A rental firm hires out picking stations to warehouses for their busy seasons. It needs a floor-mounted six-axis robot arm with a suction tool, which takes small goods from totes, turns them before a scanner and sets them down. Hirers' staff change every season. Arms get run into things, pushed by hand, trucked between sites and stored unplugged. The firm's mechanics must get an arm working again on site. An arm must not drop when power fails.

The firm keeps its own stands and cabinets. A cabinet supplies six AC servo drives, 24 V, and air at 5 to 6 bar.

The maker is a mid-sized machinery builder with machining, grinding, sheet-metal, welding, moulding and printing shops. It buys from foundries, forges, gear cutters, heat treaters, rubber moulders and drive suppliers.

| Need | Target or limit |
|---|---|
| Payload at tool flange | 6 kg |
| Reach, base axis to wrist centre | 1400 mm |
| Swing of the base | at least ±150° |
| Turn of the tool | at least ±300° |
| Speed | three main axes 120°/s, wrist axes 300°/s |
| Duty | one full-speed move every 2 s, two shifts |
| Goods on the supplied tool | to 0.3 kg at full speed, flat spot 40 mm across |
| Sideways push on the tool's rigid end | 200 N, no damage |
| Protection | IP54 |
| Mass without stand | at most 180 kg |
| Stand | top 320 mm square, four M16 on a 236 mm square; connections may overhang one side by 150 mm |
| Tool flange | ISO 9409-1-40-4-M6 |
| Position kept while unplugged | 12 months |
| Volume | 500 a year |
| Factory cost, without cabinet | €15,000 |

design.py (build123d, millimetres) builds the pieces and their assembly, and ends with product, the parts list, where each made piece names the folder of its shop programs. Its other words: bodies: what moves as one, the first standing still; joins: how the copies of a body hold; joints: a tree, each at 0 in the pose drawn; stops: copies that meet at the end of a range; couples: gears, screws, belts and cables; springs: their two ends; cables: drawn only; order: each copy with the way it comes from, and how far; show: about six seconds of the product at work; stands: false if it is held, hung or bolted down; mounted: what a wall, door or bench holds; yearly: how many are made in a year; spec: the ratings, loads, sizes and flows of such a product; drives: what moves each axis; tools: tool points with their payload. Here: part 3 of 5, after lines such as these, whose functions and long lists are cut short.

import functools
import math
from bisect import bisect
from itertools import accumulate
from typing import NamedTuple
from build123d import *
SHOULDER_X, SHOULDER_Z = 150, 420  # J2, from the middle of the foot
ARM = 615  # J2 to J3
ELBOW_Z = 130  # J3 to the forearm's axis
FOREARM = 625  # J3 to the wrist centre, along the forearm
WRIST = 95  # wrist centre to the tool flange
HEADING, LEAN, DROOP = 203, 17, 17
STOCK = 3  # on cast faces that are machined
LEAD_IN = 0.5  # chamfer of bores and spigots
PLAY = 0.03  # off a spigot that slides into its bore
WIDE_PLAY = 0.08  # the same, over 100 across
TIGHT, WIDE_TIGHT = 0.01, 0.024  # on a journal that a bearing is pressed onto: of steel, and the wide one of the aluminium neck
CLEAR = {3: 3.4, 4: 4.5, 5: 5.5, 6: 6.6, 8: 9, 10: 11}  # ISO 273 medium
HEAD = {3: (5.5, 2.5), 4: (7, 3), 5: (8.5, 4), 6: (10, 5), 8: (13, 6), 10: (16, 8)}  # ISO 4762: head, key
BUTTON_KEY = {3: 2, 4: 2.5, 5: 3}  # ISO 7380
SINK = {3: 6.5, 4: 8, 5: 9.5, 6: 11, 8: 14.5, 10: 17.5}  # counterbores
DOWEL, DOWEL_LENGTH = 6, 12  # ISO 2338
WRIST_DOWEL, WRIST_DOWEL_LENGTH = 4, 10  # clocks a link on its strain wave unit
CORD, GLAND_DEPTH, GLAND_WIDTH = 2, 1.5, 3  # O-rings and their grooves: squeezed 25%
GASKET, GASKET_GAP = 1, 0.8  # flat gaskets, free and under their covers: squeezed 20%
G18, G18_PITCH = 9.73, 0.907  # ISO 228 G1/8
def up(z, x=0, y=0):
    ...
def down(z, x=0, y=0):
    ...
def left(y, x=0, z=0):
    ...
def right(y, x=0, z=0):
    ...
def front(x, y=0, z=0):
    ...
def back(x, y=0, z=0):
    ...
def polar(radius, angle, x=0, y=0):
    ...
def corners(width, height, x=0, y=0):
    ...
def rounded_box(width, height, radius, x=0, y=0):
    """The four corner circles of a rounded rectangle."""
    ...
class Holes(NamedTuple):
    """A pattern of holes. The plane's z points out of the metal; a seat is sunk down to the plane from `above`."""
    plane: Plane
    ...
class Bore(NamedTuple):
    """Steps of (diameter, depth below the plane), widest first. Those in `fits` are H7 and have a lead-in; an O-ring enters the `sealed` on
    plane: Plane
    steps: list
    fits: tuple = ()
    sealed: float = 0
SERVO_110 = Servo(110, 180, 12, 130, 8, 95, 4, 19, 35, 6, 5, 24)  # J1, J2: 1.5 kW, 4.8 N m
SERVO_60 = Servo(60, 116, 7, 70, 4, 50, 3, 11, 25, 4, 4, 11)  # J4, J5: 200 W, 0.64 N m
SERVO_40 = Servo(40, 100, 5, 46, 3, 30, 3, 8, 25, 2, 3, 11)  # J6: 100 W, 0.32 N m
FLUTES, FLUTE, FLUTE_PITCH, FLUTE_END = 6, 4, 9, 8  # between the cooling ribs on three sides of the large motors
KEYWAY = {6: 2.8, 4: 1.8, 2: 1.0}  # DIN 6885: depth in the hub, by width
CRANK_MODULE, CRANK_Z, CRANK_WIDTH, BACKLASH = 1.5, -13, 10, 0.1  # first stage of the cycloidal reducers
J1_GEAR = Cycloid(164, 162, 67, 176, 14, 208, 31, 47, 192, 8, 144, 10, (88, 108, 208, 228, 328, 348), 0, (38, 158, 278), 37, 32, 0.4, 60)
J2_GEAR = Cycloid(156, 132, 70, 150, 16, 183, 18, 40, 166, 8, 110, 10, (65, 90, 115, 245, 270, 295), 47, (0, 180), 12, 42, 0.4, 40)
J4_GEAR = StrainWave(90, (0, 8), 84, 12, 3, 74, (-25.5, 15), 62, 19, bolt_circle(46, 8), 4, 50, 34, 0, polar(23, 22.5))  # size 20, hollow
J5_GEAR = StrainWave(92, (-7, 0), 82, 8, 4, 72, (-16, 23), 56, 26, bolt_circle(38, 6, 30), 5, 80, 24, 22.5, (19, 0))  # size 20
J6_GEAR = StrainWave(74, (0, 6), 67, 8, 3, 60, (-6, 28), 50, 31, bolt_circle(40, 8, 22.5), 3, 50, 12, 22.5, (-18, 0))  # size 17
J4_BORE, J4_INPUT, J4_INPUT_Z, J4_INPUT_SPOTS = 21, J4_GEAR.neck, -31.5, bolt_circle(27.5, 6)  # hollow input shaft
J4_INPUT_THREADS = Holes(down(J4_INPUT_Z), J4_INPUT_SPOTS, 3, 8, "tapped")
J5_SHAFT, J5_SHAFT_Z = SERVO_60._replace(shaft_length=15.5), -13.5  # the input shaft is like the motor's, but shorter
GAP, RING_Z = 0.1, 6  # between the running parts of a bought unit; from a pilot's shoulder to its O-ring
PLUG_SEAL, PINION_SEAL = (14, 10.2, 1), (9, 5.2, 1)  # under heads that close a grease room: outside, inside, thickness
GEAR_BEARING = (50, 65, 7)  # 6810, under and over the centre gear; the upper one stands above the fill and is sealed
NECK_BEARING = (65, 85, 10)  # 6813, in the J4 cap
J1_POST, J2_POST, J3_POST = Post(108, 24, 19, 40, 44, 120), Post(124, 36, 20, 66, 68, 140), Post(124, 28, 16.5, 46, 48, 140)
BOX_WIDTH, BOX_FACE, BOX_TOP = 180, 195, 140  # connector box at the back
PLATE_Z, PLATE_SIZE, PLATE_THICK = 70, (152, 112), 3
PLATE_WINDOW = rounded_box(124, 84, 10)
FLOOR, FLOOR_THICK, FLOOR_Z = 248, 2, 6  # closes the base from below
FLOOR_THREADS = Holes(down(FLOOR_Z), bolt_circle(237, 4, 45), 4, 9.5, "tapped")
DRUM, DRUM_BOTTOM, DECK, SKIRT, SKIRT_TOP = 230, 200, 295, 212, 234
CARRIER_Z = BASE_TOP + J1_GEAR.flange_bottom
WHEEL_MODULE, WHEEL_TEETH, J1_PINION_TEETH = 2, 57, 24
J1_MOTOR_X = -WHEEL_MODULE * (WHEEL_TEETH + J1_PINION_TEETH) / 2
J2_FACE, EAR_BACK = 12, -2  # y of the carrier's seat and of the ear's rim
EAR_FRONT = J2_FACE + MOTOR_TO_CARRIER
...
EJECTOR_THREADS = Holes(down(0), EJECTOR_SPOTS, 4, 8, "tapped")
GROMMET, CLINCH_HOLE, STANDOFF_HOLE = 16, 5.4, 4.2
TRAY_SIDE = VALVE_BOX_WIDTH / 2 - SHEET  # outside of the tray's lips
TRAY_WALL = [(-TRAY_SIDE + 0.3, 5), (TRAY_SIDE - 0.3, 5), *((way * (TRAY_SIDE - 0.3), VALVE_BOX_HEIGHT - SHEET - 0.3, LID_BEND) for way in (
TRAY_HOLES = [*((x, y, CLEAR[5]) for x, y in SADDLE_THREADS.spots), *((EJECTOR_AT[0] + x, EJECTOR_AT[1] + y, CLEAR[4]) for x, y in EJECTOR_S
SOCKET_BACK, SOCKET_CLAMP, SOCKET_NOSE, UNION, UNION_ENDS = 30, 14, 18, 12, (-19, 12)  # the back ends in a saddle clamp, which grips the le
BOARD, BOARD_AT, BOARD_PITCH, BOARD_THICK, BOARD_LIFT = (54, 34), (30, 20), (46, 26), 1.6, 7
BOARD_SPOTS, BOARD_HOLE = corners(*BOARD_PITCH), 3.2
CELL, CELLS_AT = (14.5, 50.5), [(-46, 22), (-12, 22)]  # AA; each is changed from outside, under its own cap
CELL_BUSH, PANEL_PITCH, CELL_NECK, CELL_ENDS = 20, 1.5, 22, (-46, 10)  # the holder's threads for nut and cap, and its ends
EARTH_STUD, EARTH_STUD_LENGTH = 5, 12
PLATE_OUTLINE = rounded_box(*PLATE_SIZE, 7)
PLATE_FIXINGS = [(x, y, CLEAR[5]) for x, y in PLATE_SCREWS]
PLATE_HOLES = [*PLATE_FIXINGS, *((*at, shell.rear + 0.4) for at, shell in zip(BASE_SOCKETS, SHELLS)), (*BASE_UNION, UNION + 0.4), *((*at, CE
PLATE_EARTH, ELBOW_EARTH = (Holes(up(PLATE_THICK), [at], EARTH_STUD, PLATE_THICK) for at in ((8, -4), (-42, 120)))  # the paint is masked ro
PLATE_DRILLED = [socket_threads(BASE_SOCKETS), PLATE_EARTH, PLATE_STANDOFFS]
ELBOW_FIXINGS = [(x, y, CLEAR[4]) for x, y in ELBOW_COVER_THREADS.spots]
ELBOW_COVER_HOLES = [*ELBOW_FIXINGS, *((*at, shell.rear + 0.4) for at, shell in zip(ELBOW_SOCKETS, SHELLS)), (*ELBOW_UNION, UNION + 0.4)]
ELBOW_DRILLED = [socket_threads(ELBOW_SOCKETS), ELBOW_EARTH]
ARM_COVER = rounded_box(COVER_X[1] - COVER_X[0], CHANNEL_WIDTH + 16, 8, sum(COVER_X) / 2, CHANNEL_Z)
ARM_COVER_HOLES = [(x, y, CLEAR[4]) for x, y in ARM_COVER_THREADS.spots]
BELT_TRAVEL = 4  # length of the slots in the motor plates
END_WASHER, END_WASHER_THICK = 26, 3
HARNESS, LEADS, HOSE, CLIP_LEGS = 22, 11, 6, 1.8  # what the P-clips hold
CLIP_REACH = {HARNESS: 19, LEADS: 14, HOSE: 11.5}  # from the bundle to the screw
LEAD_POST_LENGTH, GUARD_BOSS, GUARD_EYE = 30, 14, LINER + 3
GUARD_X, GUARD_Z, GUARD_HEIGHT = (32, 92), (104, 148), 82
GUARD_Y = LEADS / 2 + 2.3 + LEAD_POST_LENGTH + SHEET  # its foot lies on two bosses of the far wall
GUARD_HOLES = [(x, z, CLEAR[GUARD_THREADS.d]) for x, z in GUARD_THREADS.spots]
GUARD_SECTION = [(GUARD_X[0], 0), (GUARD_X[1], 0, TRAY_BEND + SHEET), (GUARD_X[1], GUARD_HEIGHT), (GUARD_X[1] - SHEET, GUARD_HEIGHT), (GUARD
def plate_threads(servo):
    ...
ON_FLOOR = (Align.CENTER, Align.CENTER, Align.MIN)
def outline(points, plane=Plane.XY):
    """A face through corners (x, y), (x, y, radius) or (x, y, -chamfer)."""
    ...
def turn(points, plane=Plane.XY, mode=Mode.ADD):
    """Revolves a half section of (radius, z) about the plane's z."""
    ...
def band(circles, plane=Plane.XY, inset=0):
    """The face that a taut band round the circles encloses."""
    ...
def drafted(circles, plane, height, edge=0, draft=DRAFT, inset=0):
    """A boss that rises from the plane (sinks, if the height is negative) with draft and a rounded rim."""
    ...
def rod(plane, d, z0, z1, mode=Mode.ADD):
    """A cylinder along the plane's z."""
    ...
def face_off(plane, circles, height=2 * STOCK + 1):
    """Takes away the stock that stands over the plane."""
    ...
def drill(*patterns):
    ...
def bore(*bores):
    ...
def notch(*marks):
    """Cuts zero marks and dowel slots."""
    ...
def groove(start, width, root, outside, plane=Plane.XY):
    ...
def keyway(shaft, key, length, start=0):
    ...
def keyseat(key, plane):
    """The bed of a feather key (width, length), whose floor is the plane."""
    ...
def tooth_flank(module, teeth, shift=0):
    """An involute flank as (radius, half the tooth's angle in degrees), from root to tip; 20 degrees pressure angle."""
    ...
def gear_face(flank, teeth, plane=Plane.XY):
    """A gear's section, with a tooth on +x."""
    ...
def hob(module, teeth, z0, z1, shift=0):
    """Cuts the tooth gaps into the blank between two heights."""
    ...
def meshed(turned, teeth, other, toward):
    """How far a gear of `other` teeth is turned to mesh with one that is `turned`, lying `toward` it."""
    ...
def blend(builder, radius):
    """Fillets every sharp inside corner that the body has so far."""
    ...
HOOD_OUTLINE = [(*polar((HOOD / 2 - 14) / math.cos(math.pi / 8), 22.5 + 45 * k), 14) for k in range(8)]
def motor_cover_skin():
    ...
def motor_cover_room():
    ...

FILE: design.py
def make_motor_cover():
    with BuildPart() as cover:
        add(motor_cover_skin())
        add(motor_cover_room(), mode=Mode.SUBTRACT)
        face_off(down(0), rounded_box(200, 200, 5))
        drill(HOOD_HOLES)
    return cover.part


NECK_CAST_Z = (-3 - STOCK, NECK_ROWS[-1][0])


@functools.cache
def neck_skin():
    with BuildPart() as skin:
        loft([band(rounded_box(width, height, corner), up(z)) for z, width, height, corner in NECK_ROWS])
        turn([(0, NECK_CAST_Z[0]), (NECK / 2 + 0.5, NECK_CAST_Z[0]), (NECK / 2 + 3.5, NECK_ROWS[1][0]), (0, NECK_ROWS[1][0])])
    return skin.part


@functools.cache
def neck_room():
    stub, cored = LINER_SEAT / 2 - STOCK, NECK_BORE / 2 - STOCK
    with BuildPart() as room:
        turn([(0, NECK_CAST_Z[0]), (stub, NECK_CAST_Z[0]), (stub, NECK_WALL + STOCK), (cored, NECK_WALL + STOCK, 3), (cored, 120), (NECK_SPIGOT / 2 - 6, 142),
              (NECK_SPIGOT / 2 - 5, NECK_CAST_Z[1]), (0, NECK_CAST_Z[1])])
    return room.part


NECK_JOURNAL = (NECK_BEARING[0] + WIDE_TIGHT) / 2
NECK_OUTSIDE = [(NECK_JOURNAL - 0.4, -3), (NECK_JOURNAL - 0.1, -2.7), (NECK_JOURNAL - 0.1, NECK_BEARING_Z - 2), (NECK_JOURNAL, NECK_BEARING_Z - 1), (NECK_JOURNAL, NECK_SHOULDER),
                (NECK / 2, NECK_SHOULDER), (NECK / 2, 80), (NECK / 2 + 4, 96)]


def make_forearm_neck():
    with BuildPart() as neck:
        add(neck_skin())
        add(neck_room(), mode=Mode.SUBTRACT)
        turn([(0, -10), (0, -3), *NECK_OUTSIDE, (NECK, NECK_OUTSIDE[-1][1]), (NECK, -10)], mode=Mode.SUBTRACT)
        turn([(0, NECK_LENGTH + 4), ((NECK_SPIGOT - PLAY) / 2, NECK_LENGTH + 4, -LEAD_IN), ((NECK_SPIGOT - PLAY) / 2, NECK_LENGTH), (90, NECK_LENGTH), (90, NECK_LENGTH + 10), (0, NECK_LENGTH + 10)], mode=Mode.SUBTRACT)
        bore(Bore(down(-3), [(J4_GEAR.output + PLAY, 3), (LINER_COLLAR[0], LINER_COLLAR[1] + 3), (LINER_SEAT, NECK_WALL + 3)], (J4_GEAR.output + PLAY,)))
        rod(Plane.XY, NECK_BORE, NECK_WALL, NECK_LENGTH, Mode.SUBTRACT)
        drill(NECK_HOLES, NECK_PIN, *NECK_SCREWS, NECK_DOWEL)
        notch(NECK_NOTCH)
    return neck.part


def fork_outline(y, rise):
    """The forearm's side view at y: square at the rear, a little belly, round at the wrist."""
    (x0, _, rear), (x1, _, belly), (x2, _, tip) = FORK_OUTLINE
    rear_x = x0 - rise + 1.5
    edges = [Edge.make_line((rear_x, rear + rise), (rear_x, -rear - rise)), Edge.make_three_point_arc((x2, -tip - rise), (x2 + tip + rise, 0), (x2, tip + rise))]
    edges += [Edge.make_spline([(x, way * (z + rise)) for x, z in ((rear_x, rear), (x1, belly), (x2 - 40, tip + 0.2), (x2, tip))]) for way in (1, -1)]
    return right(y) * Wire(edges)


@functools.cache
def forearm_skin():
    with BuildPart() as skin:
        for way in (1, -1):
            add(Solid.make_loft([fork_outline(way * y, rise) for y, rise in FORK_CROWN]))
            add([drafted(rounded_box(18, 12, 2, x, HOSE_PAD_TOP - 4), right(0), way * 15, 1.5) for x in HOSE_PADS_X])
    return skin.part

@functools.cache
def forearm_room():
    with BuildPart() as room:
        for way in (1, -1):
            add(drafted(FORK_ROOM, right(0), way * 37, 5, 0))
            add([drafted(window, right(0), way * (FORK_SIDE + STOCK), draft=0) for window in FORK_WINDOWS])
        rod(front(0), BUSH_SEAT - 2 * STOCK, JOINT_X - 2 * STOCK, 345)
    return room.part


def fork_gap():
    return drafted(rounded_box(170, 2 * FORK_GAP, 10, FORK_ROOT + 85), up(-70), 140, draft=0)


def make_forearm():
    with BuildPart() as forearm:
        add(forearm_skin())
        add([forearm_room(), fork_gap()], mode=Mode.SUBTRACT)
        face_off(JOINT_BORE.plane, rounded_box(150, 150, 5))
        face_off(up(HOSE_PAD_TOP, 500), rounded_box(200, 60, 5))
        for side, way in CHEEKS:
            face_off(side(way * FORK_SIDE, 500), rounded_box(420, 150, 5))
        for plane, circles in PLATE_BEDS:
            face_off(plane, circles, FORK_SIDE - FORK_SEAT)
        bore(JOINT_BORE, *CHEEK_BORES)
        drill(*PLATE_THREADS, *CHEEK_THREADS, *SIDE_THREADS, *JOINT_THREADS, JOINT_PIN, HOSE_CLIPS)
        notch(FORK_NOTCH)
    return forearm.part


@functools.cache
def forearm_cover_skin():
    return drafted(SIDE_COVER, up(-2), SIDE_COVER_DEEP + 2, 17, 3)


@functools.cache
def forearm_cover_room():
    with BuildPart() as room:
        add(drafted(SIDE_COVER, up(-2), SIDE_COVER_DEEP + 2 - SIDE_COVER_WALL, 17 - SIDE_COVER_WALL, 3, SIDE_COVER_WALL))
        add([drafted(boss, up(SIDE_COVER_DEEP), -SIDE_COVER_DEEP - 3) for boss in SIDE_COVER_BOSSES], mode=Mode.SUBTRACT)
    return room.part


def make_forearm_cover():
    with BuildPart() as cover:
        add(forearm_cover_skin())
        add(forearm_cover_room(), mode=Mode.SUBTRACT)
        face_off(down(0, 500), rounded_box(420, 150, 5))
        drill(SIDE_COVER_HOLES)
    return cover.part


@functools.cache
def wrist_skin():
    with BuildPart() as skin:
        rod(left(0), HUB, -HUB_SIDE - 5, HUB_SIDE + 5)
        turn([(0, 0), (J6_GEAR.flange / 2 - 2, 0), (J6_GEAR.flange / 2, J6_SEAT + 2), (J6_GEAR.flange / 2, J6_SEAT + 5), (0, J6_SEAT + 5)], front(0))
        blend(skin, 4)
        ends = [drafted(rounded_box(2 * (J6_SEAT + 4), 2 * (HUB_SIDE + 4), 5), up(0), way * HUB, draft=2) for way in (1, -1)]
        add(ends[0] + ends[1], mode=Mode.INTERSECT)
    return skin.part


@functools.cache
def wrist_room():
    with BuildPart() as room:
        rod(right(0), WRIST_ROOM - 2 * STOCK, WRIST_WALL + STOCK - J5_FACE, HUB_SIDE + 5)
        rod(front(0), 30, 0, J6_SEAT + 5)
    return room.part


def make_wrist_housing():
    with BuildPart() as wrist:
        add(wrist_skin())
        add(wrist_room(), mode=Mode.SUBTRACT)
        for each in WRIST_BORES:
            face_off(each.plane, rounded_box(120, 120, 5))
        bore(*WRIST_BORES)
        drill(WRIST_HOLES, WRIST_PIN, TRUNNION_THREADS, J6_THREADS, WRIST_INLET, WRIST_OUTLET)
        notch(*WRIST_NOTCHES)
    return wrist.part


# ================================================================ turned and milled pieces
def make_cable_tube():
    with BuildPart() as tube:
        turn(TUBE_PROFILE)
        groove(*TUBE_GROOVE, TUBE + 1)
        drill(TUBE_HOLES)
    return tube.part


def make_centre_gear():
    with BuildPart() as gear:
        turn(centre_gear_profile())
        hob(CRANK_MODULE, J1_GEAR.sun_teeth, *SUN_Z, J1_GEAR.shift)
        keyseat(WHEEL_KEY, WHEEL_KEY_BED)
    return gear.part


def make_j1_wheel():
    with BuildPart() as wheel:
        turn(wheel_profile())
        hob(WHEEL_MODULE, WHEEL_TEETH, *WHEEL_Z)
        keyway(WHEEL_BORE, WHEEL_KEY[0], WHEEL_Z[1] - WHEEL_Z[0], WHEEL_Z[0])
    return wheel.part


def make_j1_pinion():
    with BuildPart() as pinion:
        turn(j1_pinion_profile())
        hob(WHEEL_MODULE, J1_PINION_TEETH, J1_PINION_LENGTH - J1_PINION_FACE, J1_PINION_LENGTH)
        keyway(SERVO_110.shaft, SERVO_110.key, J1_PINION_LENGTH)
    return pinion.part


@functools.cache
def make_input_pinion():
    with BuildPart() as pinion:
        turn(pinion_profile())
        rod(Plane.XY, CHIP_ROOM[2], CHIP_ROOM[0], SOCKET_DEPTH, Mode.SUBTRACT)
        keyway(SERVO_110.shaft, SERVO_110.key, CHIP_ROOM[0])
        hob(CRANK_MODULE, J2_GEAR.sun_teeth, PINION_LENGTH - PINION_FACE - 4, PINION_LENGTH, J2_GEAR.shift)
    return pinion.part


def waisted_post(size):
    with BuildPart() as post:
        turn(size.profile)
    return post.part


def make_stop_post():
    return waisted_post(J1_POST)


def make_j2_stop_post():
    return waisted_post(J2_POST)


def make_j3_stop_post():
    return waisted_post(J3_POST)


def belt_grooves(teeth, top):
    with BuildSketch(up(top), mode=Mode.PRIVATE) as grooves:
        with PolarLocations(pulley_radius(teeth), teeth):
            SlotOverall(2 * GROOVE_DEPTH, GROOVE)
    extrude(grooves.sketch, -PULLEY_FACE, mode=Mode.SUBTRACT)


@functools.cache
def pulley(teeth, servo, length=PULLEY_LENGTH):
    with BuildPart() as wheel:
        turn(pulley_profile(teeth, servo.shaft, length))
        belt_grooves(teeth, length)
        keyway(servo.shaft, servo.key, length)
    return wheel.part


def make_j4_pulley():
    return pulley(J4_TEETH, SERVO_60)


def make_j5_pulley():
    return pulley(WRIST_TEETH, SERVO_60)


def make_j5_input_pulley():
    return pulley(WRIST_TEETH, J5_SHAFT, SHORT_PULLEY_LENGTH)


def make_j6_pulley():
    return pulley(WRIST_TEETH, SERVO_40)


def make_hollow_pulley():
    with BuildPart() as wheel:
        turn(HOLLOW_PULLEY_PROFILE)
        belt_grooves(J4_TEETH, HOLLOW_PULLEY_LENGTH)
        drill(HOLLOW_PULLEY_HOLES)
    return wheel.part


def make_motor_mount():
    with BuildPart() as mount:
        Box(*MOUNT, align=ON_FLOOR)
        with Locations((0, 0, MOUNT_FLOOR)):
            Box(MOUNT_GAP, *MOUNT[1:], align=ON_FLOOR, mode=Mode.SUBTRACT)
        bore(MOUNT_BORE)
        drill(MOUNT_MOTOR_THREADS, MOUNT_THREADS, DRAW_THREADS)
    return mount.part


def make_j4_cap():
    with BuildPart() as cap:
        turn(CAP_PROFILE)
        groove(*CAP_SEAM, CAP + 1)
        drill(CAP_HOLES)
        notch(CAP_NOTCH)
    return cap.part


def make_liner():
    with BuildPart() as liner:
        turn(LINER_PROFILE)
    return liner.part


def make_trunnion():
    with BuildPart() as trunnion:
        turn(trunnion_profile())
        rod(up(TRUNNION_GROOVE[0]), TRUNNION_GROOVE[2], 0, TRUNNION_GROOVE[1], Mode.SUBTRACT)
        drill(TRUNNION_HOLES)
    return trunnion.part


def set_screw_flat(z):
    with Locations((MITRE_FLAT, 0, z)):
        Box(MITRE_BORE, MITRE_BORE, FLAT_LENGTH, align=(Align.MIN, Align.CENTER, Align.CENTER), mode=Mode.SUBTRACT)


def make_mitre_shaft():
    with BuildPart() as shaft:
        turn(mitre_shaft_profile())
        set_screw_flat(MITRE_SET)
        keyseat(SHAFT_KEY, SHAFT_KEY_BED)
        drill(SHAFT_THREAD)
    return shaft.part


def make_bearing_cap():
    with BuildPart() as cap:
        turn(BEARING_CAP_PROFILE)
        drill(BEARING_CAP_HOLES)
    return cap.part


def make_tool_flange():
    with BuildPart() as flange:
        turn(FLANGE_PROFILE)
        drill(FLANGE_THREADS, FLANGE_HOLES, FLANGE_DOWEL, FLANGE_OUTPUT_PIN)
        notch(FLANGE_NOTCH)
    return flange.part


def make_tool_adapter():
    with BuildPart() as adapter:
        turn(ADAPTER_PROFILE)
        drill(ADAPTER_THREAD, ADAPTER_HOLES, ADAPTER_DOWEL, ADAPTER_WAY)
    return adapter.part


def make_swivel_collar():
    with BuildPart() as collar:
        turn(SWIVEL_PROFILE)
        for start, width, root in SWIVEL_GROOVES:
            rod(Plane.XY, root, start, start + width, Mode.SUBTRACT)
        drill(SWIVEL_PORT)
        notch(SWIVEL_SLOT)
    return collar.part


def make_stem():
    with BuildPart() as stem:
        turn(STEM_PROFILE)
        drill(STEM_GUIDE, STEM_PLUG_THREAD, STEM_PIN_HOLE, STEM_VENT, STEM_PORT)
    return stem.part


def make_plunger():
    with BuildPart() as plunger:
        turn(PLUNGER_PROFILE)
        with BuildSketch(front(0, 0, STOP_PIN_Z + STROKE / 2)):
            SlotCenterToCenter(STROKE, PLUNGER_SLOT, rotation=90)
        extrude(amount=GUIDE, both=True, mode=Mode.SUBTRACT)
        drill(CUP_THREAD, CUP_WAY, PLUNGER_PORT)
    return plunger.part


def make_plunger_spring():
    with BuildPart() as spring:
        Cylinder(SPRING_OUTSIDE / 2, SPRING_FITTED, align=ON_FLOOR)
        Cylinder(SPRING_OUTSIDE / 2 - SPRING_WIRE, SPRING_FITTED, align=ON_FLOOR, mode=Mode.SUBTRACT)
    return spring.part


# ================================================================ sheet pieces and the board
def pierce(holes, thick, plane=Plane.XY):
    add([Solid.make_cylinder(d / 2, thick, Plane(plane.from_local_coords((x, y)), z_dir=plane.z_dir)) for x, y, d in holes], mode=Mode.SUBTRACT)


def flat_piece(circles, thick, holes, drilled=(), window=()):
    with BuildPart() as flat:
        extrude(band(circles), thick)
        if window:
            extrude(band(window), thick, mode=Mode.SUBTRACT)
        pierce(holes, thick)
        drill(*drilled)
    return flat.part


def make_connector_plate():
    return flat_piece(PLATE_OUTLINE, PLATE_THICK, PLATE_HOLES, PLATE_DRILLED)


def make_base_gasket():
    return flat_piece(PLATE_OUTLINE, GASKET, PLATE_FIXINGS, window=PLATE_WINDOW)


def make_elbow_cover():
    return flat_piece(ELBOW_COVER, PLATE_THICK, ELBOW_COVER_HOLES, ELBOW_DRILLED)


def make_elbow_gasket():
    return flat_piece(ELBOW_COVER, GASKET, ELBOW_FIXINGS, window=ELBOW_WINDOW)


def make_motor_gasket():
    ears = [(*spot, 7) for spot in HOOD_SPOTS]
    rim = [circle for k, ear in enumerate(ears) for circle in (HOOD_OUTLINE[2 * k], ear, HOOD_OUTLINE[2 * k + 1])]
    return flat_piece(rim, GASKET, [(*spot, CLEAR[4]) for spot in HOOD_SPOTS], window=[(x, y, radius - HOOD_WALL) for x, y, radius in HOOD_OUTLINE])


@functools.cache
def make_forearm_gasket():
    with BuildPart() as gasket:
        extrude(band(SIDE_COVER), GASKET)
        with BuildPart(mode=Mode.SUBTRACT):
            extrude(band(SIDE_COVER, inset=SIDE_COVER_WALL), GASKET)
            add([drafted(boss, Plane.XY, GASKET, draft=0) for boss in SIDE_COVER_BOSSES], mode=Mode.SUBTRACT)
        pierce([(*spot, CLEAR[4]) for spot in SIDE_COVER_SPOTS], GASKET)
    return gasket.part


def make_base_floor():
    with BuildPart() as floor:
        Cylinder(FLOOR / 2, FLOOR_THICK, align=ON_FLOOR)
        pierce([(*at, CLEAR[4]) for at in FLOOR_THREADS.spots], FLOOR_THICK)
    return floor.part


def make_arm_cover():
    return flat_piece(ARM_COVER, COVER_THICK, ARM_COVER_HOLES)


@functools.cache
def make_clamp_plate():
    return flat_piece(CLAMP_PLATE, CLAMP_THICK, CLAMP_HOLES)


def make_belt_guard():
    with BuildPart() as guard:
        extrude(outline(GUARD_SECTION, right(GUARD_Z[0])), GUARD_Z[1] - GUARD_Z[0], dir=(0, 1, 0))
        pierce(GUARD_HOLES, SHEET)
        pierce([(ELBOW_Z, GUARD_Y, GUARD_EYE)], SHEET, front(GUARD_X[1] - SHEET))
    return guard.part


def stay_foot():
    with BuildSketch(mode=Mode.PRIVATE) as foot:
        with Locations((STAY_HEEL, 0)):
            Rectangle(-STAY_HEEL, STAY_FOOT, align=(Align.MIN, Align.CENTER))
        Circle(STAY_EYE / 2, mode=Mode.SUBTRACT)
        fillet(foot.vertices(), 1.5)
        with Locations(*STAY_HOLES.spots):
            Circle(STAY_HOLES.d / 2, mode=Mode.SUBTRACT)
    return foot.face()


def stay_tongue():
    (width, length), tip = STAY_TONGUE, STAY_X[1]
    side = [(STAY_HEEL, STAY_WIDTH / 2), (STAY_HEEL + 1, STAY_WIDTH / 2), (tip - length, width / 2), (tip, width / 2, -LEAD_IN)]
    return outline([*((x, -y, *corner) for x, y, *corner in side), *side[::-1]])


def make_swivel_stay():
    (back_x, _), (top, bottom), t = STAY_X, STAY_Z, STAY_THICK
    with BuildPart() as stay:
        extrude(outline([(0, top), (back_x, top, STAY_BEND + t), (back_x, bottom, STAY_BEND + t), (0, bottom),
                         (0, bottom - t), (back_x + t, bottom - t, STAY_BEND), (back_x + t, top + t, STAY_BEND), (0, top + t)], right(0)), STAY_WIDTH / 2, both=True)
        split(bisect_by=back(STAY_HEEL))
        extrude(up(top) * stay_foot(), t, dir=(0, 0, 1))
        extrude(up(bottom) * stay_tongue(), t, dir=(0, 0, -1))
    return stay.part


def make_battery_board():
    return flat_piece(rounded_box(*BOARD, 2), BOARD_THICK, [(x, y, BOARD_HOLE) for x, y in BOARD_SPOTS])


def motor_plate(size, spots, servo):
    with BuildPart() as plate:
        with BuildSketch():
            RectangleRounded(*size, 6)
            Circle(servo.pilot / 2 + 0.1, mode=Mode.SUBTRACT)
            with Locations(*spots):
                SlotCenterToCenter(BELT_TRAVEL, CLEAR[4], mode=Mode.SUBTRACT)
        extrude(amount=MOTOR_PLATE_THICK)
        drill(plate_threads(servo))
    return plate.part


def make_j5_motor_plate():
    return motor_plate(J5_PLATE, J5_PLATE_SPOTS, SERVO_60)


def make_j6_motor_plate():
    return motor_plate(J6_PLATE, J6_PLATE_SPOTS, SERVO_40)


@functools.cache
def ring(outside, inside, thick):
    with BuildPart() as disc:
        Cylinder(outside / 2, thick, align=ON_FLOOR)
        Cylinder(inside / 2, thick, align=ON_FLOOR, mode=Mode.SUBTRACT)
    return disc.part


def disc_size(teeth, servo):
    """The disc that clamps a pulley to its shaft and is its second flange."""
    return 2 * round(pulley_radius(teeth) + 3), CLEAR[servo.end_screw], PULLEY_FLANGE


def make_j4_pulley_disc():
    return ring(*disc_size(J4_TEETH, SERVO_60))


def make_j5_pulley_disc():
    return ring(*disc_size(WRIST_TEETH, SERVO_60))


def make_j6_pulley_disc():
    return ring(*disc_size(WRIST_TEETH, SERVO_40))


def make_end_washer():
    return ring(END_WASHER, CLEAR[SERVO_110.end_screw], END_WASHER_THICK)


def channel_section(x0, x1, web, tips, bend):
    """A U of sheet: its web's outside at `web`, its legs' outsides at x0 and x1, ending at `tips`."""
    inside = web + math.copysign(SHEET, tips - web)
    return [(x0, tips), (x0, web, bend + SHEET), (x1, web, bend + SHEET), (x1, tips), (x1 - SHEET, tips), (x1 - SHEET, inside, bend), (x0 + SHEET, inside, bend), (x0 + SHEET, tips)]

def make_valve_tray():
    corner = TRAY_BEND + SHEET
    with BuildPart() as tray:
        extrude(outline(channel_section(-TRAY_SIDE, TRAY_SIDE, 0, TRAY_LIP, TRAY_BEND), front(VALVE_BOX_X[0] + corner + 1)), VALVE_BOX_X[1] - VALVE_BOX_X[0] - 2 * corner - 2, dir=(1, 0, 0))
        extrude(outline(channel_section(*VALVE_BOX_X, 0, TRAY_WALL[0][1], TRAY_BEND), right(0)), TRAY_SIDE - corner - 1, both=True)
        for x in (VALVE_BOX_X[0], VALVE_BOX_X[1] - SHEET):
            extrude(outline(TRAY_WALL, front(x)), SHEET, dir=(1, 0, 0))
        pierce(TRAY_HOLES, SHEET)
        pierce([(x, z, CLINCH_HOLE) for x, z in LID_SCREWS], VALVE_BOX_WIDTH, right(VALVE_BOX_WIDTH / 2))
        pierce([(*OUTLET_AT, UNION + 0.4)], SHEET, front(VALVE_BOX_X[1] - SHEET))
    return tray.part


def make_valve_hood():
    with BuildPart() as hood:
        extrude(outline(channel_section(-VALVE_BOX_WIDTH / 2, VALVE_BOX_WIDTH / 2, VALVE_BOX_HEIGHT, 0, LID_BEND), front(VALVE_BOX_X[0])), VALVE_BOX_X[1] - VALVE_BOX_X[0], dir=(1, 0, 0))
        pierce([(x, z, CLEAR[4]) for x, z in LID_SCREWS], VALVE_BOX_WIDTH, right(VALVE_BOX_WIDTH / 2))
    return hood.part


# ================================================================ bought units
def shaft_end(servo, plane=Plane.XY):
    """A motor's shaft beyond its shoulder, with its key on +x and its end thread."""
    radius = servo.shaft / 2 - PLAY / 4
    turn([(0, servo.shoulder), (radius, servo.shoulder), (radius, servo.shaft_length, -LEAD_IN), (0, servo.shaft_length)], plane)
    with BuildSketch(plane.location * front(0, 0, (servo.shoulder + servo.shaft_length) / 2).location, mode=Mode.PRIVATE) as key:
        SlotOverall(servo.shaft_length - servo.shoulder - 4, servo.key - PLAY / 2, rotation=90)
    extrude(key.sketch, servo.shaft / 2 + KEYWAY[servo.key] - 0.3)
    drill(servo.end_thread(plane))


def rotor_drums(servo):
    """Diameter and ends of the collar, magnets, tail, brake disc and code disc."""
    flange, stator, brake, _ = servo.seams
    core, middle = round(0.55 * servo.side), (stator + brake) / 2
    return [(servo.shaft + 5, flange - 4, servo.shoulder), (core, stator + 4, flange - 4), (servo.shaft, brake - 4, stator + 4), (core, middle - 2, middle + 2), (core - 4, brake - 6, brake - 4)]


@functools.cache
def servo_housing(servo, stage):
    """Stage 0 is the stator with the flange, 1 the brake, 2 the encoder."""
    top, bottom = servo.seams[stage:stage + 2]
    notch, rim = SINK[servo.screw] / 2 + 0.5, servo.side / (16 if stage == 2 else 100)
    with BuildPart() as housing:
        add(drafted(rounded_box(servo.side, servo.side, servo.side / 12), up(top), bottom - top, rim, 0))
        with BuildSketch(up(top)):
            with Locations(*[tuple(v + math.copysign(servo.side / 2 - notch, v) for v in spot) for spot in servo.spots]):
                RectangleRounded(servo.side, servo.side, notch)
        extrude(amount=bottom - top, mode=Mode.SUBTRACT)
        if stage == 0:
            add(drafted(rounded_box(servo.side, servo.side, servo.side / 14), Plane.XY, top, draft=0))
            turn([(0, 0), ((servo.pilot - PLAY) / 2, 0), ((servo.pilot - PLAY) / 2, servo.pilot_height, -LEAD_IN), (0, servo.pilot_height)])
            drill(Holes(up(0), servo.spots, CLEAR[servo.screw], servo.flange))
        if stage == 0 and servo is SERVO_110:
            with BuildSketch(up(top - FLUTE_END)):
                with PolarLocations(servo.side / 2, 3, 180, 270), GridLocations(0, FLUTE_PITCH, 1, FLUTES):
                    Circle(FLUTE / 2)
            extrude(amount=bottom - top + 2 * FLUTE_END, mode=Mode.SUBTRACT)
        for d, z0, z1 in rotor_drums(servo):
            rod(Plane.XY, d + GAP, z0 - GAP, z1 + GAP, Mode.SUBTRACT)
    return housing.part


@functools.cache
def servo_rotor(servo):
    with BuildPart() as rotor:
        for drum in rotor_drums(servo):
            rod(Plane.XY, *drum)
        shaft_end(servo)
    return rotor.part


@functools.cache
def servo_plug(servo):
    _, reach, height = servo.outlet
    with BuildPart() as plug:
        if servo.plug > 11:
            turn([(0, 0), (13, 0), (13, 3), (10, 3), (10, height), (0, height)])
            turn([(0, -12), (12, -12, -3), (12, 22), (9, 24), (9, -reach, -1), (0, -reach)], right(0, 0, height))
        else:
            add(drafted(rounded_box(12, 18, 2, 0, -1), Plane.XY, servo.plug, 1, 0))
            rod(right(0, 0, height), 8, 0, -reach)
    return plug.part


def crank_drums(gear):
    """Diameter and ends of a crankshaft's journal and of its eccentric, which stops just short of the pin ring."""
    return [(14, 6 - gear.length, CRANK_Z), (gear.core - 2 * gear.crank_radius - 6, 17 - gear.length, 22 - gear.length)]


def cycloid_case(gear):
    inside, body = (gear.core + GAP) / 2, (gear.body - WIDE_PLAY) / 2
    pins = [(inside, 15 - gear.length), (inside - 2, 15 - gear.length), (inside - 2, -gear.case_top - 15), (inside, -gear.case_top - 15)]
    with BuildPart() as case:
        turn([(inside, -gear.case_top), (body, -gear.case_top), (body, -gear.flange_top), (gear.flange / 2, -gear.flange_top, -1), (gear.flange / 2, -gear.flange_bottom, -LEAD_IN),
              (body, -gear.flange_bottom), (body, -gear.length, -LEAD_IN), (inside, -gear.length), *pins])
        drill(gear.case_dowel)
        drill(gear.case_threads._replace(d=CLEAR[gear.case_screw], kind="through") if gear is J1_GEAR else gear.case_threads)
        groove(-gear.flange_bottom - RING_Z - GLAND_WIDTH / 2, GLAND_WIDTH, gear.body - 2 * GLAND_DEPTH, gear.body)
    return case.part


def cycloid_carrier(gear):
    core, rim = gear.core / 2, (gear.carrier - WIDE_PLAY) / 2
    waist = [(core, GAP - gear.case_top - 15), (core - 2, GAP - gear.case_top - 15), (core - 2, 15 - GAP - gear.length), (core, 15 - GAP - gear.length)]
    bearing = CARRIER_Z - GEAR_BEARING_Z[0]
    with BuildPart() as carrier:
        turn([(0, 0), (rim, 0, -LEAD_IN), (rim, 2 * GAP - gear.case_top), (core, 2 * GAP - gear.case_top), *waist, (core, -gear.length), (0, -gear.length)])
        groove(-RING_Z - GLAND_WIDTH / 2, GLAND_WIDTH, gear.carrier - 2 * GLAND_DEPTH, gear.carrier)
        if gear is J1_GEAR:
            bore(Bore(up(0), [(GEAR_BEARING[1], bearing), (60, bearing + 1.5), (TUBE, gear.length)]), Bore(down(-gear.length), [(TUBE, 1)], (TUBE,)))
            drill(J1_CARRIER_THREADS, TUBE_THREADS)
        else:
            bore(Bore(up(0), [(26, 25), (12, gear.length)]))
            drill(gear.bolt_holes)
        for x, y in gear.crank_spots:
            rod(up(0, x, y), CRANK_MODULE * (gear.crank_teeth + 2 - 2 * gear.shift) + 2, CRANK_Z - 2 * GAP, 0, Mode.SUBTRACT)
            for d, z0, z1 in crank_drums(gear):
                rod(up(0, x, y), d + GAP, z0 - GAP, z1 + GAP, Mode.SUBTRACT)
        drill(gear.carrier_dowel)
    return carrier.part


@functools.cache
def cycloid_crank(gear):
    with BuildPart() as crank:
        extrude(gear_face(tooth_flank(CRANK_MODULE, gear.crank_teeth, -gear.shift), gear.crank_teeth, up(CRANK_Z)), CRANK_WIDTH)
        for drum in crank_drums(gear):
            rod(Plane.XY, *drum)
    return crank.part


def roller_race(gear, radius):
    return [(radius, gear.body_z[1] - 4), (radius + 2, gear.body_z[1] - 6), (radius, gear.body_z[1] - 8)]


def wave_case(gear):
    (bottom, top), inside = gear.body_z, (gear.output + GAP) / 2
    with BuildPart() as case:
        turn([(0, bottom), ((gear.body - PLAY) / 2, bottom, -LEAD_IN), ((gear.body - PLAY) / 2, top, -LEAD_IN), (0, top)])
        turn([(0, gear.flange_z[0]), (gear.flange / 2, gear.flange_z[0], -0.3), (gear.flange / 2, gear.flange_z[1], -0.3), (0, gear.flange_z[1])])
        turn([(0, top), (inside, top), *roller_race(gear, inside), (inside, bottom + 4), ((gear.neck + GAP) / 2, bottom + 4), ((gear.neck + GAP) / 2, bottom), (0, bottom)], mode=Mode.SUBTRACT)
        drill(gear.holes)
    return case.part


def wave_output(gear):
    """The crossed roller bearing's inner ring with the flexspline."""
    radius, floor, lip = (gear.output - PLAY) / 2, gear.output_z - 16, gear.body_z[0] + 4.5
    with BuildPart() as output:
        turn([(0, gear.output_z), (radius, gear.output_z, -LEAD_IN), *roller_race(gear, radius), (radius, lip), (radius - 1, lip), (radius - 1, floor), (0, floor)])
        drill(gear.output_threads, gear.output_dowel)
        if gear is not J5_GEAR:
            bore(Bore(up(gear.output_z), [(LINER_SEAT, 16) if gear is J4_GEAR else (FLANGE_PILOT, 2.5)]))
    return output.part


def wave_input(gear):
    """The wave generator on its shaft."""
    floor = gear.body_z[0] + 4 + GAP
    with BuildPart() as shaft:
        rod(Plane.XY, gear.output - 2 - GAP, floor, floor + 7)
        if gear is J4_GEAR:
            turn([(0, J4_INPUT_Z), (gear.neck / 2, J4_INPUT_Z, -LEAD_IN), (gear.neck / 2, floor), (0, floor)])
            rod(Plane.XY, J4_BORE, J4_INPUT_Z, floor + 7, Mode.SUBTRACT)
            drill(J4_INPUT_THREADS)
        elif gear is J5_GEAR:
            rod(Plane.XY, gear.neck, J5_SHAFT_Z - J5_SHAFT.shoulder, floor)
            shaft_end(J5_SHAFT, down(J5_SHAFT_Z))
        else:
            turn([(0, SHAFT_ENDS[0]), (SHAFT_END, SHAFT_ENDS[0], -LEAD_IN), (SHAFT_END, MITRE_BACK), (gear.neck / 2, MITRE_BACK), (gear.neck / 2, J6_SEAT + floor), (0, J6_SEAT + floor)], up(-J6_SEAT))
            set_screw_flat(MITRE_SET - J6_SEAT)
    return shaft.part


@functools.cache
def mitre_gear():
    """Apex at the origin, hub toward +z."""
    pitch = MITRE_MODULE * MITRE_TEETH / 2
    cone = pitch * math.sqrt(2)
    flank = [(pitch * math.tan(math.pi / 4 + math.atan(r / cone - 1)), half * math.sqrt(2)) for r, half in tooth_flank(MITRE_MODULE, MITRE_TEETH * math.sqrt(2))]
    toe = 2 * pitch * (1 - MITRE_FACE / cone)
    with BuildPart() as gear:
        loft([gear_face([(r * z / pitch, half) for r, half in flank], MITRE_TEETH, up(z)) for z in (pitch / 2, pitch + 3)], ruled=True)
        turn([(0, SHAFT_ENDS[0]), (toe - SHAFT_ENDS[0], SHAFT_ENDS[0]), (toe - 6, 6), (2 * pitch - 6, 6), (pitch - 3, pitch + 3), (0, pitch + 3)], mode=Mode.INTERSECT)
        rod(Plane.XY, MITRE_HUB, pitch + 1, MITRE_BACK)
        rod(Plane.XY, MITRE_BORE, 0, MITRE_BACK, Mode.SUBTRACT)
        drill(MITRE_THREAD)
    return gear.part


def belt(teeth, centres):
    """Round one pulley at the origin and one at x = centres."""
    radius, length = teeth * BELT_PITCH / (2 * math.pi), 2 * centres + teeth * BELT_PITCH

    def point(s, depth):
        s %= length
        way, s = (1, s) if s < length / 2 else (-1, s - length / 2)
        x, y = (s, radius - depth) if s < centres else polar(radius - depth, 90 - math.degrees((s - centres) / radius), centres)
        return centres / 2 + way * (x - centres / 2), way * y

    tooth = [*((-u, depth) for u, depth in BELT_TOOTH[::-1]), *BELT_TOOTH]
    with BuildPart() as loop:
        with BuildSketch():
            with Locations((centres / 2, 0)):
                SlotCenterToCenter(centres, 2 * (radius + BELT_BACK))
            Polygon(*[point(k * BELT_PITCH + u, BELT_LAND + depth) for k in range(round(length / BELT_PITCH)) for u, depth in tooth][::-1], align=None, mode=Mode.SUBTRACT)
        extrude(amount=BELT_WIDTH / 2, both=True)
    return loop.part


@functools.cache
def bearing_ring(size, outer):
    """The outer ring, or the inner ring with the balls."""
    d, outside, width = size
    pitch, ball = (d + outside) / 4, (outside - d) / 4
    with BuildPart() as race:
        if outer:
            turn([(pitch + 0.3 * ball, 0), (outside / 2, 0, -0.3), (outside / 2, width, -0.3), (pitch + 0.3 * ball, width)])
            with Locations((0, 0, width / 2)):
                Torus(pitch, ball / 2 + 0.03, mode=Mode.SUBTRACT)
        else:
            turn([(d / 2, 0, -0.3), (pitch - 0.3 * ball, 0), (pitch - 0.3 * ball, width), (d / 2, width, -0.3)])
            with Locations((0, 0, width / 2)), PolarLocations(pitch, round(3 * pitch / ball)):
                Sphere(ball / 2, rotation=(0, 90, 0))
    return race.part


@functools.cache
def lip_seal(size):
    r, rim, w = size[0] / 2, size[1] / 2, size[2]
    with BuildPart() as seal:
        turn([(r + 1.5, 0), (rim, 0, -0.6), (rim, w, -0.6), (rim - 2.3, w), (rim - 2.3, 2), (r + 2.2, 2), (r + 2.6, w - 0.4), (r + 1.6, w - 0.4), (r, w - 2), (r + 1.4, 2)])
    return seal.part


@functools.cache
def o_ring(inside):
    with BuildPart() as rubber:
        Torus((inside + CORD) / 2, CORD / 2)
    return rubber.part


def bore_circlip():
    """Its gap is at +x."""
    (root, thick, _), width, lug = TRUNNION_CLIP, 2.6, 4.2
    with BuildPart() as clip:
        with BuildSketch():
            Circle(root / 2)
            Circle(root / 2 - width, mode=Mode.SUBTRACT)
            with Locations(*[polar((root - lug) / 2 - 0.05, a) for a in (-22, 22)]):
                Circle(lug / 2)
                Circle(lug / 5, mode=Mode.SUBTRACT)
            Polygon((0, 0), polar(root, -17), polar(root, 17), align=None, mode=Mode.SUBTRACT)
        extrude(amount=thick)
    return clip.part


def hexagon(flats, z0, z1, mode=Mode.ADD):
    with BuildSketch(up(z0), mode=Mode.PRIVATE) as sketch:
        RegularPolygon(flats / 2, 6, major_radius=False)
    extrude(sketch.sketch, z1 - z0, mode=mode)


def shank(d, length, plane=Plane.XY):
    turn([(0, 0), (d / 2, 0), (d / 2, -length, -min(0.12 * d, 0.6)), (0, -length)], plane)


@functools.cache
def cap_screw(d, length):
    head, key = HEAD[d]
    with BuildPart() as screw:
        turn([(0, d), (head / 2, d, -0.09 * d), (head / 2, 0), (d / 2, 0), (d / 2, -length, -0.12 * d), (0, -length)])
        hexagon(key, 0.45 * d, d, Mode.SUBTRACT)
    return screw.part


@functools.cache
def button_screw(d, length):
    with BuildPart() as screw:
        turn([(d * r, d * z) for r, z in ((0, 0.55), (0.4, 0.55), (0.86, 0.22), (0.95, 0.08), (0.95, 0), (0, 0))])
        shank(d, length)
        hexagon(BUTTON_KEY[d], 0.2 * d, d, Mode.SUBTRACT)
    return screw.part


@functools.cache
def set_screw():
    with BuildPart() as screw:
        shank(4, 5)
        hexagon(2, -2.5, 0, Mode.SUBTRACT)
    return screw.part


@functools.cache
def dowel(d, length):
    with BuildPart() as pin:
        turn([(0, 0), (d / 2, 0, -d / 10), (d / 2, length, -d / 10), (0, length)])
    return pin.part


def spring_pin(d, length):
    with BuildPart() as pin:
        turn([(0.3 * d, 0), (d / 2, 0, -d / 10), (d / 2, length, -d / 10), (0.3 * d, length)])
        with Locations((0, -d / 2)):
            Box(0.12 * d, d, length, align=ON_FLOOR, mode=Mode.SUBTRACT)
    return pin.part


@functools.cache
def earth_stud():
    with BuildPart() as stud:
        turn([(0, 0), (EARTH_STUD / 2, 0), (EARTH_STUD / 2, EARTH_STUD_LENGTH, -0.6), (0, EARTH_STUD_LENGTH)])
    return stud.part


def feather_key(width, length):
    with BuildPart() as key:
        with BuildSketch():
            SlotOverall(length, width, rotation=90)
        extrude(amount=width)
    return key.part


@functools.cache
def thin_nut(d, flats, height):
    with BuildPart() as nut:
        hexagon(flats, 0, height)
        turn([(d / 2, 0), (0.6 * flats, 0, -0.1 * flats), (0.6 * flats, height, -0.1 * flats), (d / 2, height)], mode=Mode.INTERSECT)
    return nut.part


@functools.cache
def panel_nut(d, flats, height):
    with BuildPart() as nut:
        hexagon(flats, 0, height)
        turn([(d / 2, 0), (0.48 * flats + 1.73 * height, 0), (0.48 * flats, height), (d / 2, height)], mode=Mode.INTERSECT)
    return nut.part


@functools.cache
def lock_nut():
    with BuildPart() as nut:
        add(thin_nut(5, 8, 4.7))
        turn([(2.5, 4.7), (3.75, 4.7), (3.2, 6.2), (2.5, 6.2)])
    return nut.part


@functools.cache
def clinch_nut():
    with BuildPart() as nut:
        turn([(2, -0.9), (CLINCH_HOLE / 2, -0.9), (CLINCH_HOLE / 2, 0), (3.95, 0), (3.95, 2), (2, 2)])
    return nut.part


def clip_post_thread(length):
    return Holes(up(length), [(0, 0)], 5, 11, "tapped")


@functools.cache
def clip_post(length):
    with BuildPart() as post:
        hexagon(8, 0, length)
        shank(5, 8)
        drill(clip_post_thread(length))
    return post.part


@functools.cache
def p_clip(d):
    """The screw is at the origin; the bundle runs along y, on the side of -x."""
    loop = right(6, -CLIP_REACH[d], d / 2 + 2.3)
    with BuildPart() as clip:
        add(drafted([(0.2, -0.2, 5.8), (0.2, 0.2, 5.8), (1 - CLIP_REACH[d], 5, 1), (1 - CLIP_REACH[d], -5, 1)], Plane.XY, CLIP_LEGS, draft=0))
        rod(loop, d + 4.5, -1.2, 13.2)
        rod(loop, d, -1.2, 13.2, Mode.SUBTRACT)
        rod(Plane.XY, 5.3, 0, CLIP_LEGS, Mode.SUBTRACT)
    return clip.part


@functools.cache
def grease_nipple():
    with BuildPart() as nipple:
        shank(10, 5.5)
        hexagon(11, 0, 3)
        turn([(0, 3), (3.5, 3), (2.4, 5.5), (2.4, 7), (3.25, 8), (3.25, 9), (2, 10.5), (0, 10.5)])
    return nipple.part


@functools.cache
def screw_plug():
    with BuildPart() as plug:
        shank(10, 8)
        rod(Plane.XY, 14, 0, 3)
        hexagon(5, -2, 3, Mode.SUBTRACT)
    return plug.part


@functools.cache
def flange_socket(shell):
    """Its flange lies on z = 0; a key in its mouth lets the plug in one way only."""
    rear, nose, clamp = shell.rear / 2, shell.thread / 2, SOCKET_CLAMP - SOCKET_BACK
    with BuildPart() as socket:
        add(drafted(rounded_box(shell.flange, shell.flange, 4), Plane.XY, 3, draft=0))
        turn([(0, -SOCKET_BACK), (rear - 1.5, -SOCKET_BACK, -1), (rear - 1.5, clamp), (rear, clamp, -0.5), (rear, 0), (nose, 0), (nose, SOCKET_NOSE, -0.8), (nose - 2.5, SOCKET_NOSE), (nose - 2.5, 7), (0, 7)])
        with Locations((0, nose - 2.5, 7)):
            Box(2, 3, SOCKET_NOSE - 8, align=ON_FLOOR)
        drill(Holes(up(3), corners(shell.pitch, shell.pitch), CLEAR[3], 3))
    return socket.part


@functools.cache
def socket_cap(shell):
    nose = shell.thread / 2
    with BuildPart() as cap:
        turn([(nose, 8), (nose + 2.5, 8, -0.8), (nose + 2.5, SOCKET_NOSE + 3, -1.5), (0, SOCKET_NOSE + 3), (0, SOCKET_NOSE), (nose, SOCKET_NOSE)])
    return cap.part


PLUG_TAIL = 62


@functools.cache
def cable_plug(shell):
    nose = shell.thread / 2
    with BuildPart() as plug:
        turn([(nose, 8), (nose + 3, 8, -0.8), (nose + 3, 28, -0.8), (nose - 3, 28), (nose - 3, PLUG_TAIL - 14), (9.5, PLUG_TAIL - 10), (9.5, PLUG_TAIL, -1), (0, PLUG_TAIL), (0, SOCKET_NOSE), (nose, SOCKET_NOSE)])
    return plug.part


@functools.cache
def air_union():
    with BuildPart() as union:
        hexagon(16, 0, 5)
        turn([(0, UNION_ENDS[0]), (5, UNION_ENDS[0]), (5, UNION_ENDS[0] + 3), (UNION / 2, UNION_ENDS[0] + 3, -0.6), (UNION / 2, UNION_ENDS[1] - 3), (5, UNION_ENDS[1] - 3), (5, UNION_ENDS[1]), (0, UNION_ENDS[1])])
        rod(Plane.XY, HOSE, *UNION_ENDS, Mode.SUBTRACT)
    return union.part


FITTING_LENGTH = 18


def hose_fitting():
    with BuildPart() as fitting:
        shank(5, 4)
        hexagon(10, 0, 4)
        turn([(0, 4), (5.5, 4), (5.5, FITTING_LENGTH - 2), (4.5, FITTING_LENGTH - 2), (4.5, FITTING_LENGTH), (0, FITTING_LENGTH)])
        bore(Bore(up(FITTING_LENGTH), [(HOSE, 14), (2.5, FITTING_LENGTH + 4)]))
    return fitting.part


@functools.cache
def barb_fitting():
    with BuildPart() as fitting:
        shank(3, 3)
        hexagon(4.5, 0, 2.5)
        turn([(0, 2.5), (1.3, 2.5), (1.3, 5), (1.7, 5), (1.2, 8), (0, 8)])
        rod(Plane.XY, 1.6, -3, 8, Mode.SUBTRACT)
    return fitting.part


def ejector():
    """Air comes in at the back and the vacuum port is at the front; valve, switch and silencer stand on top."""
    length, _, height = EJECTOR
    with BuildPart() as unit:
        Box(*EJECTOR, align=ON_FLOOR)
        add([drafted(rounded_box(26, 16, 2, x), up(height), 14, 1, 0) for x in (-22, 24)])
        rod(up(height, 1), 12, 0, 22)
        for plane in (back(-length / 2, 0, EJECTOR_INLET - SHEET), front(length / 2, 0, OUTLET_AT[1] - SHEET)):
            rod(plane, 12, 0, 10)
            rod(plane, HOSE, -4, 10, Mode.SUBTRACT)
        drill(EJECTOR_THREADS)
    return unit.part


@functools.cache
def grommet(hole, wall, lips, bores):
    """It lies in a wall under z = 0; `lips` are the diameters over and under the wall."""
    with BuildPart() as rubber:
        turn([(0, 2), (lips[0] / 2, 2, -0.6), (lips[0] / 2, 0), (hole / 2, 0), (hole / 2, -wall), (lips[1] / 2, -wall), (lips[1] / 2, -wall - 2, -0.6), (0, -wall - 2)])
        pierce(bores, wall + 4, up(-wall - 2))
    return rubber.part


def tube_packing():
    with BuildPart() as rubber:
        rod(Plane.XY, PACKING, *PACKING_Z)
        pierce(TUBE_CABLES, PACKING_Z[1] - PACKING_Z[0], up(PACKING_Z[0]))
    return rubber.part


def lead_bush():
    with BuildPart() as rubber:
        turn([(0, BUSH_X[0]), (BUSH / 2, BUSH_X[0]), (BUSH / 2, BUSH_X[1], -2), (0, BUSH_X[1])])
        pierce([(*lead.bushed, lead.d) for lead in WRIST_LEADS], BUSH_X[1] - BUSH_X[0], up(BUSH_X[0]))
    return rubber.part


def taper_plug():
    with BuildPart() as plug:
        shank(GUIDE_PLUG, GUIDE_PLUG)
        hexagon(4, -4, 0, Mode.SUBTRACT)
    return plug.part


def cup_fitting():
    """Its hexagon seats on z = 0, and the cup hangs below."""
    with BuildPart() as fitting:
        turn([(0, 0), (G18 / 2, 0), (G18 / 2, 7.5, -0.6 * G18_PITCH), (0, 7.5)])
        hexagon(14, -5, 0)
        rod(Plane.XY, 8, -11, -5)
        rod(Plane.XY, 3.5, -11, 7.5, Mode.SUBTRACT)
    return fitting.part


def bellows_cup():
    folds = [(6, -5), (6, -11), (CUP_FOLD / 2, -16.6), (CUP_FOLD / 2, -17.9), (9.6, -23.5), (CUP / 2, -CUP_LENGTH)]
    with BuildPart() as cup:
        turn([*folds, *((r - CUP_WALL, z) for r, z in folds[::-1])])
    return cup.part


@functools.cache
def cell_holder():
    (bottom, top), inside = CELL_ENDS, CELL[0] / 2 + 0.2
    with BuildPart() as holder:
        turn([(0, bottom), (9, bottom, -1), (9, -10), (CELL_BUSH / 2, -10, -LEAD_IN), (CELL_BUSH / 2, 0), (12.5, 0), (12.5, 3), (CELL_NECK / 2, 3), (CELL_NECK / 2, top, -LEAD_IN),
              (inside, top), (inside, top - CELL[1]), (0, top - CELL[1])])
    return holder.part


@functools.cache
def cell_cap():
    top = CELL_ENDS[1]
    with BuildPart() as cap:
        turn([(CELL_NECK / 2, 3.5), (13, 3.5), (13, top + 4, -1), (0, top + 4), (0, top), (CELL_NECK / 2, top)])
        with Locations((0, 0, top + 2)):
            Box(18, 2.5, 2, align=ON_FLOOR, mode=Mode.SUBTRACT)  # takes a coin
    return cap.part


@functools.cache
def cell():
    with BuildPart() as can:
        turn([(0, 0), (CELL[0] / 2, 0, -0.45), (CELL[0] / 2, CELL[1] - 1.2, -0.45), (2.55, CELL[1] - 1.2), (2.55, CELL[1]), (0, CELL[1])])
    return can.part


@functools.cache
def ring_terminal():
    with BuildPart() as terminal:
        extrude(band([(0, 0, 4.8), (10, 0, 2)]), 0.8)
        rod(front(8, 0, 2.6), 5, 0, 11)
        rod(Plane.XY, 5.3, 0, 0.8, Mode.SUBTRACT)
    return terminal.part


# ================================================================ where each copy sits, in the order of assembly
BASE = Location()
TURRET = Rot(0, 0, HEADING)
UPPER = TURRET * Pos(SHOULDER_X, 0, SHOULDER_Z) * Rot(0, -90 - LEAN, 0)
ELBOW = UPPER * Pos(ARM, 0, 0) * Rot(0, 90 + LEAN + DROOP, 0)
FORE = ELBOW * Pos(0, 0, ELBOW_Z)
HAND = FORE * Pos(FOREARM, 0, 0) * Rot(0, 90 - DROOP, 0)
FLIP, QUARTER = Rot(180, 0, 0), Rot(0, 0, 90)


def on(frame, plane):
    return frame * plane.location


def lift(frame, z):
    return frame * Pos(0, 0, z)


def spot(frame, point=(0, 0, 0)):
    return [round(v, 3) for v in (frame * Pos(*point)).position]


def heading(frame, way=(0, 0, 1)):
    return [round(v, 6) for v in (frame * Pos(*way)).position - frame.position]


J1_UNIT, J1_MOTOR = lift(TURRET, CARRIER_Z), on(TURRET, down(DECK, J1_MOTOR_X)) * Rot(0, 0, -90)
J2_UNIT, J2_MOTOR = on(TURRET, left(J2_FACE, SHOULDER_X, SHOULDER_Z)), on(TURRET, right(EAR_FRONT, SHOULDER_X, SHOULDER_Z)) * Rot(0, 0, 180)
J3_UNIT, J3_MOTOR = on(ELBOW, left(J3_FACE)), on(ELBOW, right(LOBE_SIDES[1]))
J4_UNIT, J4_MOUNT = on(FORE, front(NOSE_X)), on(ELBOW, front(J4_MOTOR_X, 0, J4_MOTOR_Z))
J5_UNIT, J5_BED = on(FORE, right(FORK_SEAT, FOREARM)), on(FORE, left(J5_BED_Y, J5_MOTOR_X))
J6_UNIT, J6_BED = on(HAND, front(J6_SEAT)), on(FORE, right(-J6_BED_Y, J6_MOTOR_X))
J4_MOTOR, J5_MOTOR, J6_MOTOR = J4_MOUNT * QUARTER, J5_BED * QUARTER, J6_BED * QUARTER
NECK_FRAME, HOLLOW_PULLEY = on(FORE, front(NECK_X)), on(J4_UNIT, down(J4_INPUT_Z))
TRUNNION, MITRE_SHAFT = on(HAND, right(0)), on(FORE, right(0, FOREARM))
J6_MITRE = on(HAND, front(0)) * Rot(0, 0, 180 / MITRE_TEETH - 90 + DROOP)
TOOL, VALVE_BOX = on(HAND, front(WRIST)), lift(ELBOW, SADDLE_TOP)
BASE_PLATE, ELBOW_PLATE = on(BASE, left(BOX_FACE + GASKET_GAP, 0, PLATE_Z)), on(ELBOW, right(-ELBOW_SIDE - GASKET_GAP))
BOARD_FRAME = BASE_PLATE * Pos(*BOARD_AT, -BOARD_LIFT) * FLIP
CELL_FRAMES = [BASE_PLATE * Pos(*at, PLATE_THICK) for at in CELLS_AT]
BASE_LUG, ELBOW_LUG = BASE_PLATE * Pos(*PLATE_EARTH.spots[0]) * Rot(0, 180, 0), ELBOW_PLATE * Pos(*ELBOW_EARTH.spots[0]) * FLIP
ARM_LUG = UPPER * ARM_EARTH.places(1)[0] * Rot(0, 0, 195)
SEATS, JOINS, GROUPS = {}, [], []  # body and place of each copy, by piece; pressed pairs; sub-assemblies


def seat(name, body, *places):
    """Enters copies of a piece, and gives their names."""
    copies = SEATS.setdefault(name, [])
    copies += [(body, place) for place in places]
    return [f"{name}-{k + 1}" for k in range(len(copies) - len(places), len(copies))]


def places(name):
    return [place for _, place in SEATS[name]]


def put(copies, frame, travel, way=(0, 0, 1)):
    """A step: the copies come in along the frame's z, from below if the travel is negative."""
    return {"put": copies, "from": heading(frame, [math.copysign(1, travel) * v for v in way]), "travel": abs(travel)}


def fit(name, body, travel, *where, way=(0, 0, 1), join=None):
    copies = seat(name, body, *where)
    JOINS.extend([copy, *join] for copy in copies if join)
    return put(copies, where[0], travel, way)


def first(name, body, place):
    return {"put": seat(name, body, place)}


def group(name, frame, travel, *steps):
    """What is built aside, and the step that brings it in."""
    GROUPS.append({"group": name, "steps": list(steps)})
    return put([f"@{name}"], frame, travel)


def over(frame, holes, height=0):
    return [frame * place for place in holes.places(height)]


def screws(size, length, body, where, travel=30):
    return fit(f"Screw M{size}x{length}", body, length + travel, *where)


def button_screws(size, length, body, where, travel=15):
    return fit(f"Button screw M{size}x{length}", body, length + travel, *where)


def dowel_in(host, body, frame, holes):
    # A light drive fit, m6 in H7, and no true press fit; the dowel is then shut in by the mating part
    return fit("Dowel", body, 20, *over(frame, holes, -DOWEL_LENGTH / 2), join=(host, "press"))


def reducer_dowels(axis, gear, case_body, case, carrier_body, carrier):
    """Both go in on the bench, with an anvil behind the flange or the carrier."""
    return [dowel_in(f"{axis} reducer case-1", case_body, case, gear.case_dowel), dowel_in(f"{axis} reducer carrier-1", carrier_body, carrier, gear.carrier_dowel)]


def wrist_dowel(host, gear, body, frame):
    """It is pressed into the link, on the bench, and slips into the unit's output; so no press bears on the crossed rollers."""
    return fit("Wrist dowel", body, -25, *over(frame, gear.output_dowel, -WRIST_DOWEL_LENGTH / 2), join=(host, "press"))


def bearing(name, outer, inner, place, travel, housing=None, shaft=None):
    rings = [*seat(f"{name} outer ring", outer, place), *seat(f"{name} inner ring", inner, place)]
    JOINS.extend([copy, host, "press"] for copy, host in zip(rings, (housing, shaft)) if host)
    return put(rings, place, travel)


def motor(name, servo, body, rotor, frame, turned=0):
    parts = [copy for part in ("stator", "brake", "encoder") for copy in seat(f"{name} {part}", body, frame)]
    return {"put": [*parts, *seat(f"{name} rotor", rotor, frame * Rot(0, 0, turned)), *seat(f"{name} plug", body, *(frame * plug for plug in servo.plugs))]}


def motor_screws(servo, length, body, frame):
    return screws(servo.screw, length, body, [frame * Pos(x, y, -servo.flange) * FLIP for x, y in servo.spots], servo.length)


def cranks(gear, frame):
    phase = Rot(0, 0, meshed(0, gear.sun_teeth, gear.crank_teeth, gear.crank_angles[0]))
    return [frame * Pos(*at) * phase for at in gear.crank_spots]


def cycloid(axis, gear, case_body, case, carrier_body, carrier):
    gears = [copy for k, place in enumerate(cranks(gear, carrier), 1) for copy in seat(f"{axis} crank", f"{axis} crank {k}", place)]
    return [*seat(f"{axis} reducer case", case_body, case), *seat(f"{axis} reducer carrier", carrier_body, carrier), *gears]


def strain_wave(axis, case_body, output_body, frame, output, shaft):
    return [*seat(f"{axis} unit case", case_body, frame), *seat(f"{axis} unit output", output_body, output), *seat(f"{axis} unit input", f"{axis} input", shaft)]


def pinion_motor(axis, name, servo, body, frame):
    pinion = lift(frame, servo.shoulder)
    return group(f"{axis} motor", frame, -110, motor(name, servo, body, f"{axis} rotor", frame), fit("Input pinion", f"{axis} rotor", 45, pinion),
                 fit("Pinion seal", f"{axis} rotor", 10, lift(pinion, PINION_LENGTH)), screws(servo.end_screw, 60, f"{axis} rotor", [lift(pinion, PINION_LENGTH + PINION_SEAL[2])]))

def pulley_on(axis, servo, body, frame, name=None, length=PULLEY_LENGTH):
    """The pulley's step, and the two that close it once its belt is on."""
    end = lift(frame, servo.shoulder + length)
    return [fit(name or f"{axis} pulley", body, 35, lift(frame, servo.shoulder)), fit(f"{axis} pulley disc", body, 15, end),
            button_screws(servo.end_screw, 8 if servo.end_screw == 3 else 10, body, [lift(end, PULLEY_FLANGE)])]
